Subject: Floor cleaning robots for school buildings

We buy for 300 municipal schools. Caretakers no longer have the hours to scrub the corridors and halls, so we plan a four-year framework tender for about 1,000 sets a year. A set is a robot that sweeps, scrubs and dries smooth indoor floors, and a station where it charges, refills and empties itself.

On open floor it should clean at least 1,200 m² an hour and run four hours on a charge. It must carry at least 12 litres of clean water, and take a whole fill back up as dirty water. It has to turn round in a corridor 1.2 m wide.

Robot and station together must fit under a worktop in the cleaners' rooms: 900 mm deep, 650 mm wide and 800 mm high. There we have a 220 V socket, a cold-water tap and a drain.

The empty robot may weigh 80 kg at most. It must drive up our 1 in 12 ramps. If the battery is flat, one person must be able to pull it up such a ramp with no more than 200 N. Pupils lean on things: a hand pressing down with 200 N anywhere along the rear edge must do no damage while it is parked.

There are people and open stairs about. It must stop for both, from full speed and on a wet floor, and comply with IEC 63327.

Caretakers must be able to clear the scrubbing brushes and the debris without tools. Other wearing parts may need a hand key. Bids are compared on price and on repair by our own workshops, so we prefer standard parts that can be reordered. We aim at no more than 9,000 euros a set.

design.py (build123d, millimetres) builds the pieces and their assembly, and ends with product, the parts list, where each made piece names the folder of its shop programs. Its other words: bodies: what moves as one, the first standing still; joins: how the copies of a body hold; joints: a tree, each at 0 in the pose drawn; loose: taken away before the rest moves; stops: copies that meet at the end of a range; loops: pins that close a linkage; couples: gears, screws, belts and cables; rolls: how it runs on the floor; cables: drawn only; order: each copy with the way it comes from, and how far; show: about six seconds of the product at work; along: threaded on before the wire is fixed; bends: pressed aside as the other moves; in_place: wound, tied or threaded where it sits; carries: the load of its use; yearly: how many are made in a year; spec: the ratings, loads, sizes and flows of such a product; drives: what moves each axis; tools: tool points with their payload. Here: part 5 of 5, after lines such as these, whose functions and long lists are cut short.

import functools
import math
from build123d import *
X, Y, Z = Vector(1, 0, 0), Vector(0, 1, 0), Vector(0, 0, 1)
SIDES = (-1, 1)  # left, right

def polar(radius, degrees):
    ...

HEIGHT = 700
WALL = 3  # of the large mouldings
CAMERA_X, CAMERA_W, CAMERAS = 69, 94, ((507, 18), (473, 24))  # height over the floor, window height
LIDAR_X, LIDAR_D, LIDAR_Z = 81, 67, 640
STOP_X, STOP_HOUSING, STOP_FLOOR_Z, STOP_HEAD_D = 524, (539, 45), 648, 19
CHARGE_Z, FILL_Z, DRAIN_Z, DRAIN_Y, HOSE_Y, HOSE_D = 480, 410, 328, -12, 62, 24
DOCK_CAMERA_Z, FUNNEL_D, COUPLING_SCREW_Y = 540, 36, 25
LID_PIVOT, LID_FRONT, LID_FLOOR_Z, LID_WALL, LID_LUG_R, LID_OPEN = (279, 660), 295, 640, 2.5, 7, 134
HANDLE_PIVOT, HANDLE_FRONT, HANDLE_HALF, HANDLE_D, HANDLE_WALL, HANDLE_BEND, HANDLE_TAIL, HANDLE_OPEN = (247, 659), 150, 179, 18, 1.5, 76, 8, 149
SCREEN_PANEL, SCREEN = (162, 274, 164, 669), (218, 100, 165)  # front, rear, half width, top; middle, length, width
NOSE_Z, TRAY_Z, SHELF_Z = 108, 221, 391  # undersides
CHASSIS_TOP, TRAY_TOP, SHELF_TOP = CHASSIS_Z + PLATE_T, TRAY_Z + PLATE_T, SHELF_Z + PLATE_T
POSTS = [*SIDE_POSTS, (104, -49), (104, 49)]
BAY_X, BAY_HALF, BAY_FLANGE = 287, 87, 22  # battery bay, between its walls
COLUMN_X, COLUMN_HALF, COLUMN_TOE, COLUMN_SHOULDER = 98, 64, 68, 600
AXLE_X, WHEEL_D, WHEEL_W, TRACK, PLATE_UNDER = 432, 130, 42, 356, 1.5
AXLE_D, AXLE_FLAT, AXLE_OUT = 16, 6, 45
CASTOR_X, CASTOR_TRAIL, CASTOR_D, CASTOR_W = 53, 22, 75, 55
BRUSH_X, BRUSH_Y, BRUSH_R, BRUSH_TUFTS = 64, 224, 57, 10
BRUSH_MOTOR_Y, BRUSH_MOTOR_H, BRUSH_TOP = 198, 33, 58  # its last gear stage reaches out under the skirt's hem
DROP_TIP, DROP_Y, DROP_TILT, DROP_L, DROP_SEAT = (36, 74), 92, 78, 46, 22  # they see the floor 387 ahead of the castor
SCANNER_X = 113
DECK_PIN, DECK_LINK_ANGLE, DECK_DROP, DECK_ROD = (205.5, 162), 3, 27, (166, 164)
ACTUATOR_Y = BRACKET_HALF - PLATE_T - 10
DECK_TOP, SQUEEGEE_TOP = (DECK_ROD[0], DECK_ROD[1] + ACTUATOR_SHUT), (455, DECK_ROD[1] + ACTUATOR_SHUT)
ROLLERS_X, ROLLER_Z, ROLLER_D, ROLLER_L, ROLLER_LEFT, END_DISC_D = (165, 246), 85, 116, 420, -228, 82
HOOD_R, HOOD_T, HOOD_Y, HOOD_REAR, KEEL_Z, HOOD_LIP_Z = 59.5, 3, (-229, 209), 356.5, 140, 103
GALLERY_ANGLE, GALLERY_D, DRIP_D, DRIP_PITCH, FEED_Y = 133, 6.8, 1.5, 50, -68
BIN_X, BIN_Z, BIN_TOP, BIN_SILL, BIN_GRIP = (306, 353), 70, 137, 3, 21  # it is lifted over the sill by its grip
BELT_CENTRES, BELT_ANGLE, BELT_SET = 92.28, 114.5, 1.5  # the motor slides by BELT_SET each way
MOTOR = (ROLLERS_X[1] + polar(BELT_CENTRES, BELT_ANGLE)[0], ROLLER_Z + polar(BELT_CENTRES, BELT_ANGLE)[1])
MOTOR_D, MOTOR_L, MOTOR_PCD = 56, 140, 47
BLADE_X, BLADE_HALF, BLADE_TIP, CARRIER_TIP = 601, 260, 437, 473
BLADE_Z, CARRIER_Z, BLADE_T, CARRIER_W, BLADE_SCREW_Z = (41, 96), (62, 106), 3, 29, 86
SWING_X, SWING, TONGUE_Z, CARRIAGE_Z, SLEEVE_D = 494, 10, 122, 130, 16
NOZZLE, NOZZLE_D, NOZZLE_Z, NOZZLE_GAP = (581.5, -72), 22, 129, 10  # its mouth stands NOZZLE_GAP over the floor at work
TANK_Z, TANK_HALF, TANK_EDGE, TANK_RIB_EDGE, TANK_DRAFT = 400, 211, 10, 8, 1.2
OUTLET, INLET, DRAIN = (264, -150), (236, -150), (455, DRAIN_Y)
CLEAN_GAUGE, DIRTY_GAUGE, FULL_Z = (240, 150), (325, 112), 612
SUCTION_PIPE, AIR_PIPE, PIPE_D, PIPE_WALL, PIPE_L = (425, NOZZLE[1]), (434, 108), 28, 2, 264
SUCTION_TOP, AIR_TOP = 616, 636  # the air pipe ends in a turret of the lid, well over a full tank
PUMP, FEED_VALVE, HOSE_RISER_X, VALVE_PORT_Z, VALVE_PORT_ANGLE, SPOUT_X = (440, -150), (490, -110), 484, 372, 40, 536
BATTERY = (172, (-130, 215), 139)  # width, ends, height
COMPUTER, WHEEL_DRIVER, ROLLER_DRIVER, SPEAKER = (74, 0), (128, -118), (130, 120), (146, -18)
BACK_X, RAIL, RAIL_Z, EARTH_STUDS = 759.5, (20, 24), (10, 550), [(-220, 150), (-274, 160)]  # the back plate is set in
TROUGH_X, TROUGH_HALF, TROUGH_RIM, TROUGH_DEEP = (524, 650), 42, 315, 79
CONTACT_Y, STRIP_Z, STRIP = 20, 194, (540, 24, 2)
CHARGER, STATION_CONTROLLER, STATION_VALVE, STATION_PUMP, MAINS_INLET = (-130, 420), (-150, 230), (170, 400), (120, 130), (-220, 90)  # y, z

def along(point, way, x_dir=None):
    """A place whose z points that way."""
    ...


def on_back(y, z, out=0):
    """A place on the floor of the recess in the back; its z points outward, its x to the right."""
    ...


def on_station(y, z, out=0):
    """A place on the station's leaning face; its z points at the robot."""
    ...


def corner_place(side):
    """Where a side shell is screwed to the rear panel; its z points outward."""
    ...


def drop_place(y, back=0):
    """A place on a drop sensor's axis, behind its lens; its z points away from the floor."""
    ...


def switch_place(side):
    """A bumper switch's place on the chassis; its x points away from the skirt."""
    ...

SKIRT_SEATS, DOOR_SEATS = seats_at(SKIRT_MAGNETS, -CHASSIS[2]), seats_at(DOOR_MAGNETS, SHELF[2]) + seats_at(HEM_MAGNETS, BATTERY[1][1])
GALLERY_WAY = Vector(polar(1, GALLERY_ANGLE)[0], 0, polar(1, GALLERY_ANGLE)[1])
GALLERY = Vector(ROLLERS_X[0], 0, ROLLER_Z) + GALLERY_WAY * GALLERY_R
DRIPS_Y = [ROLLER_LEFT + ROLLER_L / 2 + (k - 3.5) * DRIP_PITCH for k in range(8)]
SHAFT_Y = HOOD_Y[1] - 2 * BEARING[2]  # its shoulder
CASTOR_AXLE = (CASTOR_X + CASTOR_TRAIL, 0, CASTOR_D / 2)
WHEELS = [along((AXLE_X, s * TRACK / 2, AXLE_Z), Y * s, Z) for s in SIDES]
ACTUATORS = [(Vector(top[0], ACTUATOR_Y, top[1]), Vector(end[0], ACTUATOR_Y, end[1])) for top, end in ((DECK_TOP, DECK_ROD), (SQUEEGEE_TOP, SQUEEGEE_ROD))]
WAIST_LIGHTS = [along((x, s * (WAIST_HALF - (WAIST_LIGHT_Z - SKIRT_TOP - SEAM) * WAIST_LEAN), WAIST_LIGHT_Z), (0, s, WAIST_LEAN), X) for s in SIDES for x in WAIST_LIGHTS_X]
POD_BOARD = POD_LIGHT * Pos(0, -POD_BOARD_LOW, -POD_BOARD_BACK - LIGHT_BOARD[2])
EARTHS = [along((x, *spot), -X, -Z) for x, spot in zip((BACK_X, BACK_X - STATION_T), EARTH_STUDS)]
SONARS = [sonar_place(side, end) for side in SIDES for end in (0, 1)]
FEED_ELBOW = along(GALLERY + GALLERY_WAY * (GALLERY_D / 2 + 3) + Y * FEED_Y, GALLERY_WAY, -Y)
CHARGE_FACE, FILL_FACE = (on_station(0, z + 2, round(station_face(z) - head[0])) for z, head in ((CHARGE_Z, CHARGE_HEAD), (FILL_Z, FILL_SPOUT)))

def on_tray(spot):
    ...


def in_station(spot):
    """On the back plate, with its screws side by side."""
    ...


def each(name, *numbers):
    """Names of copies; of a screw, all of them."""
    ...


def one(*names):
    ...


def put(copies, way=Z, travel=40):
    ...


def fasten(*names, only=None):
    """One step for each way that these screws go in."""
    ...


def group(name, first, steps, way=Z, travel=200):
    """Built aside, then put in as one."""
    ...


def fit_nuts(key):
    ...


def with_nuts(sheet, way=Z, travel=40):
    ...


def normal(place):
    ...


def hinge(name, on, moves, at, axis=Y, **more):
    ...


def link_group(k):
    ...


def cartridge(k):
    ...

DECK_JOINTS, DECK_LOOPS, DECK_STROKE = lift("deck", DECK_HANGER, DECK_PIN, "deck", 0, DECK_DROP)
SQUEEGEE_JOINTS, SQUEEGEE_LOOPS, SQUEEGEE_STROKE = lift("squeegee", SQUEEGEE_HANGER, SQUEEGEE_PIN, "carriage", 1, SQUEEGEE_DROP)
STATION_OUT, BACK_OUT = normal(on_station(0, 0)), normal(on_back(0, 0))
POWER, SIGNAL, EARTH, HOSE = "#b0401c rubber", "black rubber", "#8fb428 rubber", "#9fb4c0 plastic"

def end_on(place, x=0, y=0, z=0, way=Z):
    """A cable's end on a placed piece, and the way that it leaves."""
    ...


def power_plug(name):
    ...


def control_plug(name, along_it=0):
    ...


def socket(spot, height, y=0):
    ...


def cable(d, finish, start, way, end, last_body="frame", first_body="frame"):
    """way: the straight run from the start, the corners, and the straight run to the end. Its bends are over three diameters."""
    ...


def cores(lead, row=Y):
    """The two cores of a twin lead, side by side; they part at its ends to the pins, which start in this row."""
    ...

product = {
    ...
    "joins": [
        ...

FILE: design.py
        *([f"{name}-{k}", "Waist-1", "glue"] for name in ("Waist light", "Light board") for k in range(1, 5)),
        *([f"Ultrasonic sensor-{k}", shell, "glue"] for shell, numbers in (("Left shell-1", (1, 2)), ("Right shell-1", (3, 4))) for k in numbers),
        *([copy, "Top shell-1", "glue"] for copy in each("Handle rest", 1, 2)),
        *([*one(a, b), "glue"] for a, b in (("Left trim", "Left shell"), ("Right trim", "Right shell"), ("Round cap", "Right shell"), ("Pod light", "Front panel"), ("Touchscreen", "Screen panel"),
                                            ("Lid cover", "Lid pan"), ("Lid gasket", "Lid pan"), ("Speaker", "Tray"), ("Light strip", "Station skin"),
                                            ("Suction elbow", "Squeegee carrier"), ("Carrier sole", "Squeegee carrier"), ("Fill nozzle", "Fill spout"),
                                            ("Well gasket", "Top shell"), ("Docking camera", "Rear panel"), ("Dock sensor", "Charge head"))),
        ["Light board-5", "Pod light-1", "glue"],
        # spin and hot-air welds on the tanks, MIG welds on the carriage and inside the station
        *([copy, "Clean tank-1", "weld"] for copy in (*each("Tank foot", 1, 2, 3, 4), *each("Tank barb", 1, 2), *one("Level gauge", "Filler neck", "Overflow pipe"))),
        *([copy, "Dirty tank-1", "weld"] for copy in (*each("Tank foot", 5, 6, 7, 8), *each("Standpipe", 1, 2), *one("Float gauge", "Drain spigot"))),
        *([f"Station side-{k}", copy, "weld"] for k in (1, 2) for copy in ("Station skin-1", f"Back rail-{k}")),
        ["Swing sleeve-1", "Carriage-1", "weld"], ["Carriage plate-1", "Carriage-1", "weld"],
        ["Debris bin-1", "Hood-1", "rests"],
        *([*one(a, b), "press"] for a, b in (("Filler cap", "Filler neck"), ("Bag cuff", "Standpipe"), ("Hose cap", "Drain hose"), ("Drain hose", "Drain valve"),
                                              ("Filler seal", "Filler neck"), ("Exhaust hose", "Blower"))),
        *([*one(a, b), "snap"] for a, b in (("Mains inlet", "Back plate"), ("Tray grommet", "Tray"), ("Station grommet", "Station skin"))),
        *([copy, "Chassis-1", "snap"] for copy in each("Chassis grommet", 1, 2, 3)),
        ["Float cuff-1", "Standpipe-2", "press"], ["Float cuff-1", "Float cage-1", "press"],  # the pipe spreads the cuff into its groove
        *([copy, "Charge head-1", "glue"] for copy in each("Spring contact", 1, 2)),
        *([copy, "Drain hose-1", "clamp"] for copy in (*each("Hose clip", 1, 2), "Hose clamp-1")),
    ],
    "joints": [
        *(hinge(name, "frame", name, place.position) for name, place in zip(("left wheel", "right wheel"), WHEELS)),
        hinge("castor swivel", "frame", "castor", (CASTOR_X, 0, NOSE_Z - 12), Z),
        hinge("castor wheels", "castor", "castor wheels", CASTOR_AXLE),
        hinge("side brush", "frame", "side brush", (BRUSH_X, BRUSH_Y, BRUSH_TOP), Z),
        *DECK_JOINTS,
        hinge("front roller", "deck", "front roller", (ROLLERS_X[0], SHAFT_Y, ROLLER_Z)),
        hinge("rear roller", "deck", "rear roller", (ROLLERS_X[1], SHAFT_Y, ROLLER_Z)),
        hinge("motor shaft", "deck", "motor shaft", (MOTOR[0], HOOD_Y[1], MOTOR[1])),
        *SQUEEGEE_JOINTS,
        hinge("squeegee swing", "carriage", "squeegee", (SWING_X, 0, CARRIAGE_Z), Z, range=[-SWING, SWING], holds_by="load"),
        hinge("lid", "frame", "lid", LID_PIVOT, -Y, range=[0, LID_OPEN], holds_by="hand"),
        hinge("handle", "frame", "handle", HANDLE_PIVOT, range=[0, HANDLE_OPEN], holds_by="hand"),
        {"name": "skirt door", "type": "slide", "on": "frame", "moves": "skirt door", "at": list(SKIRT_SEATS[0]), "axis": [0, -1, 0], "range": [0, 80], "loose": True},
        {"name": "battery door", "type": "slide", "on": "frame", "moves": "battery door", "at": list(DOOR_SEATS[0]), "axis": [0, 1, 0], "range": [0, 80], "loose": True},
        {"name": "dock", "type": "slide", "on": "frame", "moves": "station", "at": list(FILL_FACE.position), "axis": [1, 0, 0], "range": [0, 900], "loose": True},
    ],
    "stops": [
        *({"joint": "squeegee swing", "at": s * SWING, "between": one("Squeegee box", "Carriage")} for s in SIDES),
        {"joint": "lid", "at": 0, "between": each("Magnet", 8, 10)},
        {"joint": "lid", "at": LID_OPEN, "between": one("Lid cover", "Screen panel")},
        {"joint": "handle", "at": 0, "between": one("Handle", "Handle rest")},
        {"joint": "handle", "at": HANDLE_OPEN, "between": one("Handle", "Lid pivot")},
    ],
    "bends": [one("Lid gasket", "Dirty tank")],
    "loops": DECK_LOOPS + SQUEEGEE_LOOPS,
    "couples": [
        {"follows": "motor shaft", "drive": "rear roller", "between": one("Motor pulley", "Roller pulley"), "belt": "Belt-1"},
        {"follows": "front roller", "drive": "rear roller", "ratio": -1, "between": one("Front gear", "Rear gear")},
    ],
    "drives": [
        *({"joint": name, "by": [f"Hub axle-{k}", f"Hub-{k}"], "rated": 5, "peak": 12, "speed": 793, "brake": True} for k, name in enumerate(("left wheel", "right wheel"), 1)),  # held to 0.9 m/s by their driver
        {"joint": "side brush", "by": one("Brush motor", "Brush shaft"), "rated": 0.65, "peak": 1.5, "speed": 600},
        {"joint": "rear roller", "by": one("Roller motor", "Motor shaft"), "rated": 3.4, "peak": 7, "speed": 1560},  # for both rollers
        *({"joint": name, "by": [f"Actuator-{k}", f"Actuator rod-{k}"], "rated": 400, "peak": 400, "speed": 10, "brake": True} for k, name in enumerate(("deck lift", "squeegee lift"), 1)),  # the brake is a self-locking screw
    ],
    "tools": [{"on": "Hood-1", "at": [DECK_PIN[0], 0, ROLLER_Z - ROLLER_D / 2], "payload_kg": 1.5}],  # a full debris bin
    "rolls": {"along": [-1, 0, 0], "wheels": [["left wheel", "Tyre-1"], ["right wheel", "Tyre-2"], ["castor wheels", "Castor wheels-1"]]},
    "carries": [{"on": ["Clean tank-1"], "newtons": 140}, {"on": ["Dirty tank-1"], "newtons": 150}],
    # Rails
    #   25.6 V battery (24 V nominal), 40 A: battery socket to the power board; the contact plate charges it at 29.2 V 20 A through a fuse and a relay that the computer closes when it sees the dock's voltage.
    #   24 V drives, 30 A: through the stop relay, whose coil runs through the stop button; fused for wheel driver (20 A), roller driver (10 A), blower (15 A) and control board (7.5 A).
    #   12 V, 5 A: the power board's converter, fed by battery or dock, supplies the computer and through it lidars, cameras, screen and speaker: 51 W, 4.3 A. It stays on at a stop.
    #   5 V, 0.5 A: the control board's converter feeds its controller, the ultrasonic sensors and the level gauges.
    #   Station: 220 V through a fused inlet to the charger, with an earth lead to the cabinet and one to the back plate; 24 V 3 A to its controller, valve, pump and light strip;
    #   29.2 V 20 A to the sprung contacts through the controller's relay, which closes only while the dock sensor feels the robot's magnet.
    # Drives and inputs
    #   Hub motors, their brake coils, Hall sensors and encoders: wheel driver. Roller motor and Hall sensors: roller driver. Blower: its own driver, at 100 W on hard floors. The computer commands these three by CAN.
    #   Lift actuators and Hall counters: two bridges on the control board. Side brush, pump, valves and lights: its switches. Bumper, drop, level and ultrasonic sensors: its inputs.
    #   The battery's power button switches the robot on, and its management board reports by CAN.
    #   The stop button's two contacts lie in series. Without the drives' rail the springs apply both brakes, which stop the robot from 0.9 m/s in 0.24 m on a wet floor and hold it on a dry 1 in 5; the drives start again only from the screen.
    #   The lifts' screws lock themselves. There is no fan.
    "cables": [  # hoses stand among them; each ends in a cuff, on a barb or in a push-in fitting, and the leads' plugs and ties are not drawn
        cable(28, SIGNAL, ((*SUCTION_PIPE, SUCTION_TOP - PIPE_L), -Z), [223, 12], ((NOZZLE[0] - 45, NOZZLE[1], NOZZLE_Z), -X), "squeegee"),
        cable(8, POWER, ((BAY_X - 26, BATTERY[1][0] - 13, 250), -X), [108, 36], power_plug("battery")),  # battery
        cable(3, SIGNAL, ((BAY_X - 26, BATTERY[1][0] - 7, 262), -X), [101, (144, -124, 325), 7], socket(WHEEL_DRIVER, 76, -28)),  # battery bus
        cable(7, SIGNAL, socket(WHEEL_DRIVER, 76, 0), [38, (176, -112, 336), (165, -114, 196), (377, -86, 189), (378, -77, 59), 22], end_on(WHEELS[0], z=-WHEEL_W / 2 - AXLE_OUT, way=-Z)),  # left hub motor
        cable(7, SIGNAL, socket(WHEEL_DRIVER, 76, 14), [31, (175, -89, 328), (166, -93, 202), (307, -65, 177), (335, 8, 189), (383, 91, 196), (381, 91, 65), 28], end_on(WHEELS[1], z=-WHEEL_W / 2 - AXLE_OUT, way=-Z)),  # right hub motor
        cable(6, SIGNAL, socket(ROLLER_DRIVER, 58, -22), [60, (173, 89, 351), (167, 87, 215), 12], ((MOTOR[0] - 22, HOOD_Y[1] + 14 - MOTOR_L, MOTOR[1] + 22), (-1, 0, 1)), "deck"),  # roller motor, with a loop over its driver that pays out as the deck drops
        cable(6, POWER, power_plug("wheels"), [24, (160, -58, 362), (131, -80, 354), 34], socket(WHEEL_DRIVER, 76, 30)),  # wheel driver
        cable(5, POWER, power_plug("rollers"), [18, (168, -46, 306), (115, -3, 295), (109, 70, 310), 24], socket(ROLLER_DRIVER, 58, -8)),  # roller driver
        cable(5, POWER, power_plug("control"), [13, (154, -69, 364), (118, -19, 376), (124, 51, 363), 50], control_plug("power")),  # control board
        cable(6, POWER, power_plug("blower"), [22, (167, -135, 346), (175, -202, 350), (387, -202, 340), (395, 20, 345), 22], ((AIR_PIPE[0] - 27.5, AIR_PIPE[1] - 47.6, 340), (-1, -1.73, 0))),  # blower
        cable(6, POWER, power_plug("charge"), [26, (170, -218, 320), (426, -198, 326), (493, -49, 365), (495, -51, 443), (491, -35, 458), 13], end_on(on_back(0, CHARGE_Z), -8, 0, -6.5, -X)),  # charging contacts
        *cores(cable(3, POWER, power_plug("stop"), [31, (164, -209, 361), (454, -200, 369), (491, -33, 388), (492, -25, 420), (490, -26, 600), 15], ((STOP_X, 0, STOP_FLOOR_Z - 26), -Z)), Z),  # stop button
        cable(4, POWER, power_plug("computer"), [80, 35], socket(COMPUTER, 100, -32)),  # computer
        cable(6, HOSE, ((*OUTLET, TANK_Z - 26), -Z), [26, (391, -153, 349), 43], end_on(on_tray(PUMP), -10, -35, 56)),  # clean water to the pump
        cable(6, HOSE, end_on(on_tray(PUMP), 10, -35, 56), [24, 30], socket(FEED_VALVE, 44, -4)),  # pump to valve
        cable(6, HOSE, ((*FEED_VALVE, TRAY_TOP), -Z), [22, (400, -130, 200), (200, -135, 200), (167, -111, 191), (156, -110, 160), 30], end_on(FEED_ELBOW, 17, 0, 9, X), "deck"),  # valve to the gallery
        cable(6, HOSE, end_on(on_back(0, FILL_Z), -19, 0, -WALL - 8.5, -X), [23, (495, -40, 340), (470, -112, 338), (400, -144, 334), 40], ((*INLET, TANK_Z - 26), -Z)),  # fill hose
        cable(3, SIGNAL, socket(COMPUTER, 100, 32), [14, (110, 68, 335), 50], control_plug("bus")),  # control bus
        cable(3, SIGNAL, socket(COMPUTER, 100, -24), [22, 44], socket(WHEEL_DRIVER, 76, -12)),  # wheel bus
        cable(3, SIGNAL, socket(WHEEL_DRIVER, 76, -20), [55, (107, -60, 361), (100, 100, 368), 60], socket(ROLLER_DRIVER, 58, 6)),  # roller bus
        cable(3, SIGNAL, socket(WHEEL_DRIVER, 76, -33), [40, (165, -205, 335), (385, -208, 330), (390, 30, 328), 18], ((AIR_PIPE[0] - 27.5, AIR_PIPE[1] - 47.6, 326), (-1, -1.73, 0))),  # blower bus
        cable(3, SIGNAL, socket(COMPUTER, 100, -36), [25, (124, -199, 377), (180, -204, 379), (399, -204, 380), (484, -55, 389), (490, -45, 387), (497, -41, 418), (495, -31, 523), 17], end_on(on_back(0, DOCK_CAMERA_Z), -15, 0, -WALL - 4, -X)),  # docking camera
        cable(3, SIGNAL, socket(COMPUTER, 100, 8), [12, (106, 8, 341), (108, 20, 260), (126, 42, 235), (124, 42, 200), 14], ((SCANNER_X + 12, 28, CHASSIS_TOP + 12), Y)),  # 2D lidar
        *cores(cable(2, SIGNAL, socket(COMPUTER, 100, -8), [10, (103, -9, 334), 15], end_on(on_tray(SPEAKER), -25, 0, 10, -X))),  # speaker
        cable(3, SIGNAL, socket(COMPUTER, 100, -16), [44, (90, -58, 378), 11], ((COLUMN_X - 8, -CAMERA_W / 2, CAMERAS[1][0]), -Y)),  # colour and depth camera
        cable(3, SIGNAL, socket(COMPUTER, 100, 16), [44, (90, 58, 378), 11], ((COLUMN_X - 8, CAMERA_W / 2, CAMERAS[0][0]), Y)),  # depth camera
        cable(3, SIGNAL, socket(COMPUTER, 100, 0), [52, (87, -70, 386), (92, -77, 420), (100, -72, 600), (103, -49, 645), 12], ((LIDAR_X + 18.3, -24.4, LIDAR_Z + 10), (3, -4, 0))),  # 3D lidar
        cable(3, SIGNAL, socket(COMPUTER, 100, 24), [38, (92, 77, 378), (92, 77, 420), (102, 70, 600), (104, 66, 638), (150, 40, 638), 19], ((SCREEN[0] - 20, 0, SCREEN_PANEL[3] - 11), -Z)),  # touchscreen
        cable(4, SIGNAL, control_plug("lifts", 5), [50, (141, 73, 365), 10], ((DECK_TOP[0] - 28, ACTUATOR_Y + 17, DECK_TOP[1] - 27), Y), "deck actuator"),  # deck actuator
        cable(4, SIGNAL, control_plug("lifts", -5), [32, (167, 116, 213), (338, 90, 207), (360, 10, 212), (410, -1, 210), (410, -3, 296), (414, -7, 331), 16], end_on(along(ACTUATORS[1][0], ACTUATORS[1][0] - ACTUATORS[1][1], X), -28, -17, -27, -Y), "squeegee actuator"),  # squeegee actuator
        cable(3, SIGNAL, control_plug("loads", 7.5), [26, (164, 140, 300), (164, 138, 214), (324, 97, 214), (360, -21, 211), (407, -33, 214), (406, -43, 239), (400, -90, 248), 12], end_on(on_tray(PUMP), -21, 30, 23, -X)),  # pump
        cable(3, SIGNAL, control_plug("loads", 2.5), [30, (160, 144, 300), (169, 146, 215), (355, 122, 206), (372, -17, 208), (406, -23, 211), (421, -23, 278), (470, -50, 290), 16], socket(FEED_VALVE, 44, 5)),  # feed valve
        cable(3, SIGNAL, control_plug("loads", -2.5), [34, (156, 146, 300), (160, 133, 207), (353, 119, 195), (379, -7, 204), (410, -16, 200), (408, -22, 300), 20], ((DRAIN[0] - 20, DRAIN_Y - 28, DRAIN_Z + 10), -X)),  # drain valve
        cable(3, SIGNAL, control_plug("loads", -7.5), [38, (150, 173, 320), (154, 134, 250), (155, 113, 186), (98, 103, 187), (97, 110, 135), (96, 119, 101), 12], ((BRUSH_X + 11.75, BRUSH_MOTOR_Y - 72, NOSE_Z - 16.5), X)),  # side brush
        cable(3, SIGNAL, control_plug("gauges", -4), [45, (150, 202, 378), (240, 204, 380), 20], ((CLEAN_GAUGE[0], CLEAN_GAUGE[1] + 8, TANK_Z - 18), Y)),  # clean level
        cable(3, SIGNAL, control_plug("gauges", 4), [19, (161, 197, 388), (324, 210, 387), 29], ((DIRTY_GAUGE[0], DIRTY_GAUGE[1] + 8, TANK_Z - 18), Y)),  # dirty level
        cable(3, SIGNAL, control_plug("nose", -11), [22, (167, 125, 250), (162, 120, 182), (100, 102, 182), (97, 98, 150), 11], end_on(drop_place(DROP_Y, DROP_L))),  # right drop sensor
        cable(3, SIGNAL, control_plug("nose", -4), [19, (177, 145, 254), (166, 101, 217), (142, 50, 217), (156, -61, 215), (150, -90, 182), (100, -100, 183), (102, -102, 151), 11], end_on(drop_place(-DROP_Y, DROP_L))),  # left drop sensor

        *cores(cable(2, SIGNAL, control_plug("nose", 5), [17, (173, 142, 252), (164, 140, 214), (157, 151, 182), (117, 181, 181), 14], end_on(switch_place(1), 8, 0, 5, X))),  # right bumper switch
        *cores(cable(2, SIGNAL, control_plug("nose", 10), [11, (174, 120, 242), (165, 92, 216), (150, 31, 206), (152, -100, 212), (152, -146, 180), (130, -175, 180), 14], end_on(switch_place(-1), 8, 0, 5, X))),  # left bumper switch
        cable(2, SIGNAL, control_plug("lights", -10), [20, (169, 140, 239), (156, 148, 208), 13], end_on(WAIST_LIGHTS[2], way=-Z)),  # front right light
        cable(2, SIGNAL, control_plug("lights", -5), [19, (168, 135, 235), (171, 141, 209), (400, 166, 216), 19], end_on(WAIST_LIGHTS[3], way=-Z)),  # rear right light
        cable(2, SIGNAL, control_plug("lights"), [23, (163, 68, 247), (159, 76, 219), (147, 37, 210), (150, -64, 217), (143, -150, 216), 20], end_on(WAIST_LIGHTS[0], way=-Z)),  # front left light
        cable(2, SIGNAL, control_plug("lights", 5), [11, (170, 106, 240), (162, 99, 218), (314, 67, 214), (335, -100, 218), 13], end_on(WAIST_LIGHTS[1], way=-Z)),  # rear left light
        cable(2, SIGNAL, control_plug("lights", 10), [23, (160, 91, 327), (107, 91, 374), (86, 80, 375), (85, 79, 416), (78, 71, 529), (83, 9, 614), 10], end_on(POD_BOARD, way=-Z)),  # pod light
        cable(3, SIGNAL, control_plug("sonars", -11), [31, (161, 174, 257), 16], end_on(SONARS[2], z=-WALL - 12, way=-Z)),  # front right ultrasonic sensor
        cable(3, SIGNAL, control_plug("sonars", 11), [36, (157, 59, 249), (124, 5, 248), (103, -60, 255), (103, -170, 256), 14], end_on(SONARS[0], z=-WALL - 12, way=-Z)),  # front left ultrasonic sensor
        cable(3, SIGNAL, control_plug("sonars", -4), [40, (164, 85, 250), (169, 78, 216), (326, 79, 207), (349, 40, 183), (406, 0, 191), (406, -8, 236), (440, 9, 236), (501, 22, 243), (504, 110, 250), (507, 146, 252), 9], end_on(SONARS[3], z=-WALL - 12, way=-Z)),  # rear right ultrasonic sensor
        cable(3, SIGNAL, control_plug("sonars", 4), [22, (172, 60, 245), (186, 20, 240), (180, -100, 236), (186, -200, 253), (411, -218, 262), (448, -179, 293), (470, -164, 263), 10], end_on(SONARS[1], z=-WALL - 12, way=-Z)),  # rear left ultrasonic sensor
        cable(7, SIGNAL, ((BACK_X - 22.5, MAINS_INLET[0], MAINS_INLET[1] - 6), -X), [60, (672, -168, 382), 26], end_on(in_station(CHARGER), 0, 50, 65), "station", "station"),  # mains, with earth
        cable(2, EARTH, ((BACK_X - 30.5, MAINS_INLET[0], MAINS_INLET[1] + 9), -X), [10, (722, -220, 118), 17], end_on(EARTHS[0], 17, 0, 2, X), "station", "station"),  # earth to the back plate
        cable(2, EARTH, ((BACK_X - 30.5, MAINS_INLET[0], MAINS_INLET[1] + 5), -X), [17, 17], end_on(EARTHS[1], 17, 0, 2, X), "station", "station"),  # earth to the cabinet
        cable(5, POWER, end_on(in_station(CHARGER), 0, -50, 65), [40, (660, -110, 300), 50], end_on(in_station(STATION_CONTROLLER), 0, -36, 41), "station", "station"),  # charge, plus, to the relay
        cable(5, POWER, end_on(in_station(STATION_CONTROLLER), 0, -28, 41), [75, (640, -110, 380), (615, -30, 470), 30], end_on(CHARGE_FACE, CONTACT_Y, 0, -18, -Z), "station", "station"),  # charge, plus, from the relay
        *cores(cable(2, SIGNAL, end_on(in_station(STATION_CONTROLLER), 0, 32, 41), [87, (630, -130, 400), (624, -26, 473), 50], end_on(CHARGE_FACE, z=-9.5, way=-Z), "station", "station")),  # dock sensor
        cable(5, SIGNAL, end_on(in_station(CHARGER), 0, -60, 65), [17, (619, -44, 510), 30], end_on(CHARGE_FACE, -CONTACT_Y, 0, -18, -Z), "station", "station"),  # charge, minus
        cable(4, POWER, end_on(in_station(CHARGER), 0, 0, 65), [17, 37], end_on(in_station(STATION_CONTROLLER), 0, 20, 41), "station", "station"),  # station controller
        cable(4, SIGNAL, end_on(in_station(STATION_CONTROLLER), 0, -20, 41), [50, (668.5, -170, 200), (668.5, 176, 200), 26], end_on(in_station(STATION_VALVE), 0, 6, 65), "station", "station"),  # inlet valve
        cable(4, SIGNAL, end_on(in_station(STATION_CONTROLLER), 0, -10, 41), [70, 18], end_on(in_station(STATION_PUMP), 0, 10, 95), "station", "station"),  # drain pump
        cable(3, SIGNAL, end_on(in_station(STATION_CONTROLLER), 0, 5, 41), [80, 30], end_on(on_station(0, STRIP_Z + 2), way=-Z), "station", "station"),  # light strip
        cable(8, HOSE, end_on(in_station(STATION_VALVE), 0, -5, 65), [57, 60], end_on(FILL_FACE, z=-20, way=-Z), "station", "station"),  # water to the nozzle
        cable(16, HOSE, end_on(in_station(STATION_PUMP), 35, 0, 45, X), [210, 131], ((630, 0, TROUGH_RIM - TROUGH_DEEP + 8), Z), "station", "station"),  # trough to the drain pump
    ],
    "order": [
        {"put": one("Chassis")}, *fit_nuts("Chassis-1"), put(each("Chassis grommet", 1, 2, 3), Z, 10),
        put(each("Post", *range(1, len(POSTS) + 1))), *fasten("Post screw"), put(one("Left bumper switch", "Right bumper switch")), *fasten("Bumper switch screw"),
        put("2D lidar-1"), *fasten("Scanner screw"), put(each("Skirt mount", *range(1, 9)), Z, 15), put(each("Mount nut", *range(1, 9)), -Z, 12),
        *group("axle", "Axle beam-1", [*fit_nuts("Axle beam-1"), *(put([f"Hub axle-{k}", f"Hub-{k}", f"Tyre-{k}"], -Z, 80) for k in (1, 2)), put(each("Axle block", 1, 2), -Z), *fasten("Axle screw")], -Z),
        *fasten("Beam screw"),
        *group("deck", "Hood-1", [
            put("Gallery plug-1", -Y, 12), put("Gallery plug-2", Y, 12), put("Feed elbow-1", GALLERY_WAY, 10), *with_nuts("Deck tower-1"), *fasten("Tower screw"),
            *link_group(1), *link_group(2), *fasten("Tower pivot"), *with_nuts("Hanger-1", X), *fasten("Deck link pivot"),
            *group("drive side", "Drive plate-1", [*cartridge(1), *cartridge(2), *fasten("Housing screw"), put(one("Roller motor", "Motor shaft"), -Y), *fasten("Roller motor screw")], Y),
            *fasten("Drive plate screw"), put(one("Long spacer", "Short spacer"), Y), put(one("Roller pulley", "Motor pulley"), Y),
            put("Pulley set screw-1", (polar(1, BELT_ANGLE)[0], 0, polar(1, BELT_ANGLE)[1]), 8), {"put": one("Belt"), "in_place": "wound"},  # slipped over with the motor slid in
            put(each("Gear hub", 1, 2), Y), put("Rear gear-1", Y), put("Front gear-1", Y), *fasten("Gear screw"), put("Gear cover-1", Y), *fasten("Gear cover screw"),
            put(one("Front roller", "Rear roller"), -Y, 440),
            *group("end plate", "End plate-1", [put(each("Roller stub", 1, 2), Y), *fasten("Stub screw")], -Y, 40), *fasten("End plate knob"),
            {"put": one("Debris bin"), "path": [[0, 0, BIN_SILL + 0.3], [0, -450, 0]]}], -Z),
        *fasten("Deck hanger screw"),
        *group("nose", "Nose plate-1", [
            *fit_nuts("Nose plate-1"), put(each("Nose post", 1, 2, 3, 4)), *fasten("Nose plate screw"), put(one("Castor plate", "Castor fork", "Castor wheels"), -Z), *fasten("Castor screw"),
            *(step for k in (1, 2) for step in group(f"drop sensor {k}", f"Sensor bracket-{k}", [
                put(f"Sensor nut-{k}", -normal(drop_place(0)), 12), put(f"Drop sensor-{k}", -normal(drop_place(0)), 36), put(f"Sensor nut-{k + 2}", normal(drop_place(0)), 25)], -Z)),
            *fasten("Sensor bracket screw"),
            put(one("Brush motor", "Brush shaft"), -Z), *fasten("Brush motor screw"), put("Side brush-1", -Z), *fasten("Side brush screw")], -Z),
        *fasten("Nose post screw"),
        *group("squeegee", "Squeegee bracket-1", [
            *fit_nuts("Squeegee bracket-1"),
            *group("carrier", "Squeegee carrier-1", [
                put(each("Carrier insert", 1, 2)), put("Carrier sole-1", -Z), put("Rear blade-1", -Z, 60), put("Rear strap-1", Z, 60),
                put("Front blade-1", -Z, 60), put("Front strap-1", Z, 60), *fasten("Blade screw"), put("Suction elbow-1", Z, 60)], X, 60),
            *fasten("Carrier screw"), *with_nuts("Squeegee box-1", Z, 50), *fasten("Squeegee box screw"),
            *group("carriage", "Carriage-1", [*fit_nuts("Carriage-1"), put("Carriage plate-1", -Z), put("Swing sleeve-1"), put("Bush-17", -Z, 8), put("Bush-18", Z, 8)], -X, 50), *fasten("Swing pivot"),
            *link_group(3), *link_group(4), *fasten("Carriage pivot"), *with_nuts("Hanger-2", -X), *fasten("Squeegee link pivot")], X, 250),
        *fasten("Squeegee hanger screw"),
        put(one("Front skirt", "Rear skirt"), Z, 160), *fasten("Front skirt screw", "Rear skirt screw"),
        *group("waist", "Waist-1", [put(each(name, *numbers), Y * s, 10) for name in ("Light board", "Waist light") for s, numbers in zip(SIDES, ((1, 2), (3, 4)))]),
        *fasten("Waist screw"),
        *group("tray", "Tray-1", [*fit_nuts("Tray-1"), put("Tray grommet-1", Z, 10), put(each("Blower mount", 1, 2, 3), Z, 15), put(each("Mount nut", 9, 10, 11), -Z, 12)], Z, 40), *fasten("Tray screw"),
        *group("front wall", "Battery wall-1", [*fit_nuts("Battery wall-1"), put(each("Standoff", *range(1, 9)), X, 12)]), *with_nuts("Battery wall-2"), *fasten("Wall screw"),
        put(one("Power board", "Control board"), -X, 10), *fasten("Board screw"),
        put(one("Computer", "Wheel driver", "Roller driver", "Speaker", "Pump", "Feed valve", "Battery socket"), Z, 180), *fasten("Unit screw"),
        *group("blower", "Blower-1", [put("Exhaust hose-1", -Z, 25)], Z, 230), *fasten("Blower screw"),
        *(put([f"Actuator-{k}", f"Actuator rod-{k}"], top - end, 230) for k, (top, end) in enumerate(ACTUATORS, 1)),
        {"put": one("Deck rod pivot"), "path": [[0, -150, 0], [14, 0, -5], [0, -200, 0]]}, {"put": one("Squeegee rod pivot"), "path": [[0, -30, 0], [20, 0, 0], [0, 0, -7], [150, 0, 0]]},
        *group("shelf", "Shelf-1", [
            *fit_nuts("Shelf-1"), *with_nuts("Actuator bracket-1", -Z), *with_nuts("Actuator bracket-2", -Z), *fasten("Actuator bracket screw"), *with_nuts("Column-1"), *fasten("Column screw"),
            put(one("Depth camera", "Colour and depth camera"), -X), *fasten("Camera screw")]),
        *fasten("Shelf screw", "Actuator pivot"),
        put("Drain valve-1", X, 130), *fasten("Drain valve screw"), {"put": one("Hose clamp"), "path": [[*polar(14, VALVE_PORT_ANGLE), 0], [130, 0, 0]]},  # done up once its hose is on
        *group("clean tank", "Clean tank-1", [put([*each("Tank foot", 1, 2, 3, 4), *each("Tank barb", 1, 2), "Level gauge-1"], -Z), put("Overflow pipe-1", -Z, 230), put("Filler neck-1")], Z, 480),
        *with_nuts("Bulkhead-1", Z, 300), *fasten("Bulkhead screw"),
        *group("dirty tank", "Dirty tank-1", [put(each("Standpipe", 1, 2), Z, 290), put([*each("Tank foot", 5, 6, 7, 8), "Drain spigot-1"], -Z), put("Float gauge-1", -Z, 230),
                                              put(one("Float cage", "Float cuff", "Filter bag", "Bag cuff"), Z, 210)], Z, 330),
        {"put": each("Tank screw"), "path": [[0, 0, -40], [0, 450, 0]]}, put("3D lidar-1"), *fasten("Lidar screw"),  # the tank screws go in from the open battery bay
        *group("front", "Front panel-1", [put("Pod light-1", X, 10), put("Light board-5", X, 10)], -X), *fasten("Front panel screw"),
        *group("back", "Rear panel-1", [put(["Contact plate-1", *each("Hose clip", 1, 2)], BACK_OUT, 15), put(one("Fill coupling", "Docking camera"), -BACK_OUT, 15),
                                        *fasten("Contact plate screw", "Hose clip screw", "Coupling screw"), *(put(f"Shell insert-{k}", normal(corner_place(s)), 10) for k, s in enumerate(SIDES, 3))], X),
        *fasten("Rear panel screw"), {"put": one("Drain hose"), "in_place": "threaded"}, put("Hose cap-1", Plane(on_back(0, 0)).y_dir, 24),
        *group("left side", "Left shell-1", [put(each("Shell insert", 1, 2), Y, 10), *(put(f"Ultrasonic sensor-{k}", -normal(SONARS[k - 1]), 10) for k in (1, 2))], -Y), *fasten("Side shell screw"),
        *group("right side", "Right shell-1", [*(put(f"Ultrasonic sensor-{k}", -normal(SONARS[k - 1]), 10) for k in (3, 4)), put("Round cap-1", Y, 10)], Y), *fasten("Door ear screw", "Corner screw"),
        put(one("Left trim", "Right trim")),
        *group("top", "Top shell-1", [put(["Stop button-1", *each("Handle rest", 1, 2), *each("Magnet", 10, 11)]), put(one("Stop button nut", "Well gasket"), -Z, 30)]), *fasten("Top shell screw"),
        put("Filler seal-1", Z, 10),
        put("Handle-1"), *fasten("Handle pivot"),
        *group("lid", "Lid pan-1", [put("Lid cover-1"), put(["Lid gasket-1", *each("Magnet", 8, 9)], -Z)], Z, 50), *fasten("Lid pivot"),
        *group("screen", "Screen panel-1", [put("Touchscreen-1", -Z)], Z, 50), *fasten("Screen panel screw"), put("Filler cap-1"),
        put("Battery-1", Y, 420), *fasten("Battery knob"),
        *group("skirt door", "Skirt door-1", [put(each("Magnet", 1, 2, 3), Y, 10)], -Y, 40),
        *group("battery door", "Battery door-1", [put(each("Magnet", 4, 5, 6, 7), -Y, 10)], Y, 40),
        *group("station", "Station skin-1", [
            put("Station side-1", -Y), put("Station side-2", Y), put(each("Back rail", 1, 2), X), put("Earth stud-2", X, 14), put("Earth tag-2", -X, 14), put("Earth nut-2", -X, 14),
            put("Floor plate-1", -X), *fasten("Floor plate screw"), put("Station grommet-1", STATION_OUT, 10),
            *group("charge head", "Charge head-1", [put(each("Spring contact", 1, 2), STATION_OUT, 25), put("Dock sensor-1", -STATION_OUT, 40)], STATION_OUT, 20),
            *group("fill spout", "Fill spout-1", [put("Fill nozzle-1", STATION_OUT, 25)], STATION_OUT, 20), *fasten("Charge head screw", "Fill spout screw"),
            put(one("Trough", "Light strip"), STATION_OUT, 110), *fasten("Trough screw"),
            *group("back plate", "Back plate-1", [put("Earth stud-1", X, 14), put("Earth tag-1", -X, 14), put("Earth nut-1", -X, 14),
                                                  put(one("Charger", "Station controller", "Inlet valve", "Drain pump"), -X), *fasten("Station unit screw"), put("Mains inlet-1", X)], X, 120),
            *fasten("Back plate screw")], X, 400),
    ],
    "show": [
        {"move": {"roll": 450, "dock": 450}, "seconds": 1.5},
        {"move": {"deck lift": DECK_STROKE, "squeegee lift": SQUEEGEE_STROKE, "rear roller": 360, "side brush": 180}, "seconds": 1.5},
        {"move": {"roll": 680, "dock": 680, "rear roller": 1800, "side brush": 720, "squeegee swing": SWING}, "seconds": 1.2, "steady": True},
        {"move": {"roll": 900, "dock": 900, "rear roller": 3240, "side brush": 1260, "squeegee swing": -SWING}, "seconds": 1.2, "steady": True},
        {"move": {"deck lift": 0, "squeegee lift": 0, "squeegee swing": 0, "lid": LID_OPEN}, "seconds": 1.4},
    ],
    "spec": {
        "size": [765, 575, HEIGHT], "grams": 70000 + 20000,  # robot and station
        "volts": 24, "watts": 310, "run_hours": 4,
        "loads": [{"on": "Rear strap-1", "newtons": 200, "way": [0, 0, -1], "at": [BLADE_X, 0, CARRIER_Z[1]]},  # a hand on the raised squeegee
                  {"on": "Handle-1", "newtons": 200, "way": [-1, 0, 0], "at": [HANDLE_FRONT, 0, HANDLE_PIVOT[1]]}],  # towed up a ramp
        "flows": [
            {"of": "water", "bar": 0, "in": list((FEED_ELBOW * Pos(15, 0, 9)).position), "out": list(GALLERY - GALLERY_WAY * (GALLERY_D / 2 + 1) + Y * DRIPS_Y[0]), "bore": 1},  # to the rollers
            {"of": "air", "bar": 0, "in": [*NOZZLE, BLADE_Z[0] + NOZZLE_GAP + 1], "out": [NOZZLE[0] - 43, NOZZLE[1], NOZZLE_Z], "bore": 18},  # out of the squeegee
            {"of": "water", "bar": 0, "in": [*DRAIN, TANK_Z + 2], "out": [SPOUT_X, DRAIN_Y, DRAIN_Z - 11], "bore": 13},  # from the dirty tank to the trough
        ],
    },
}
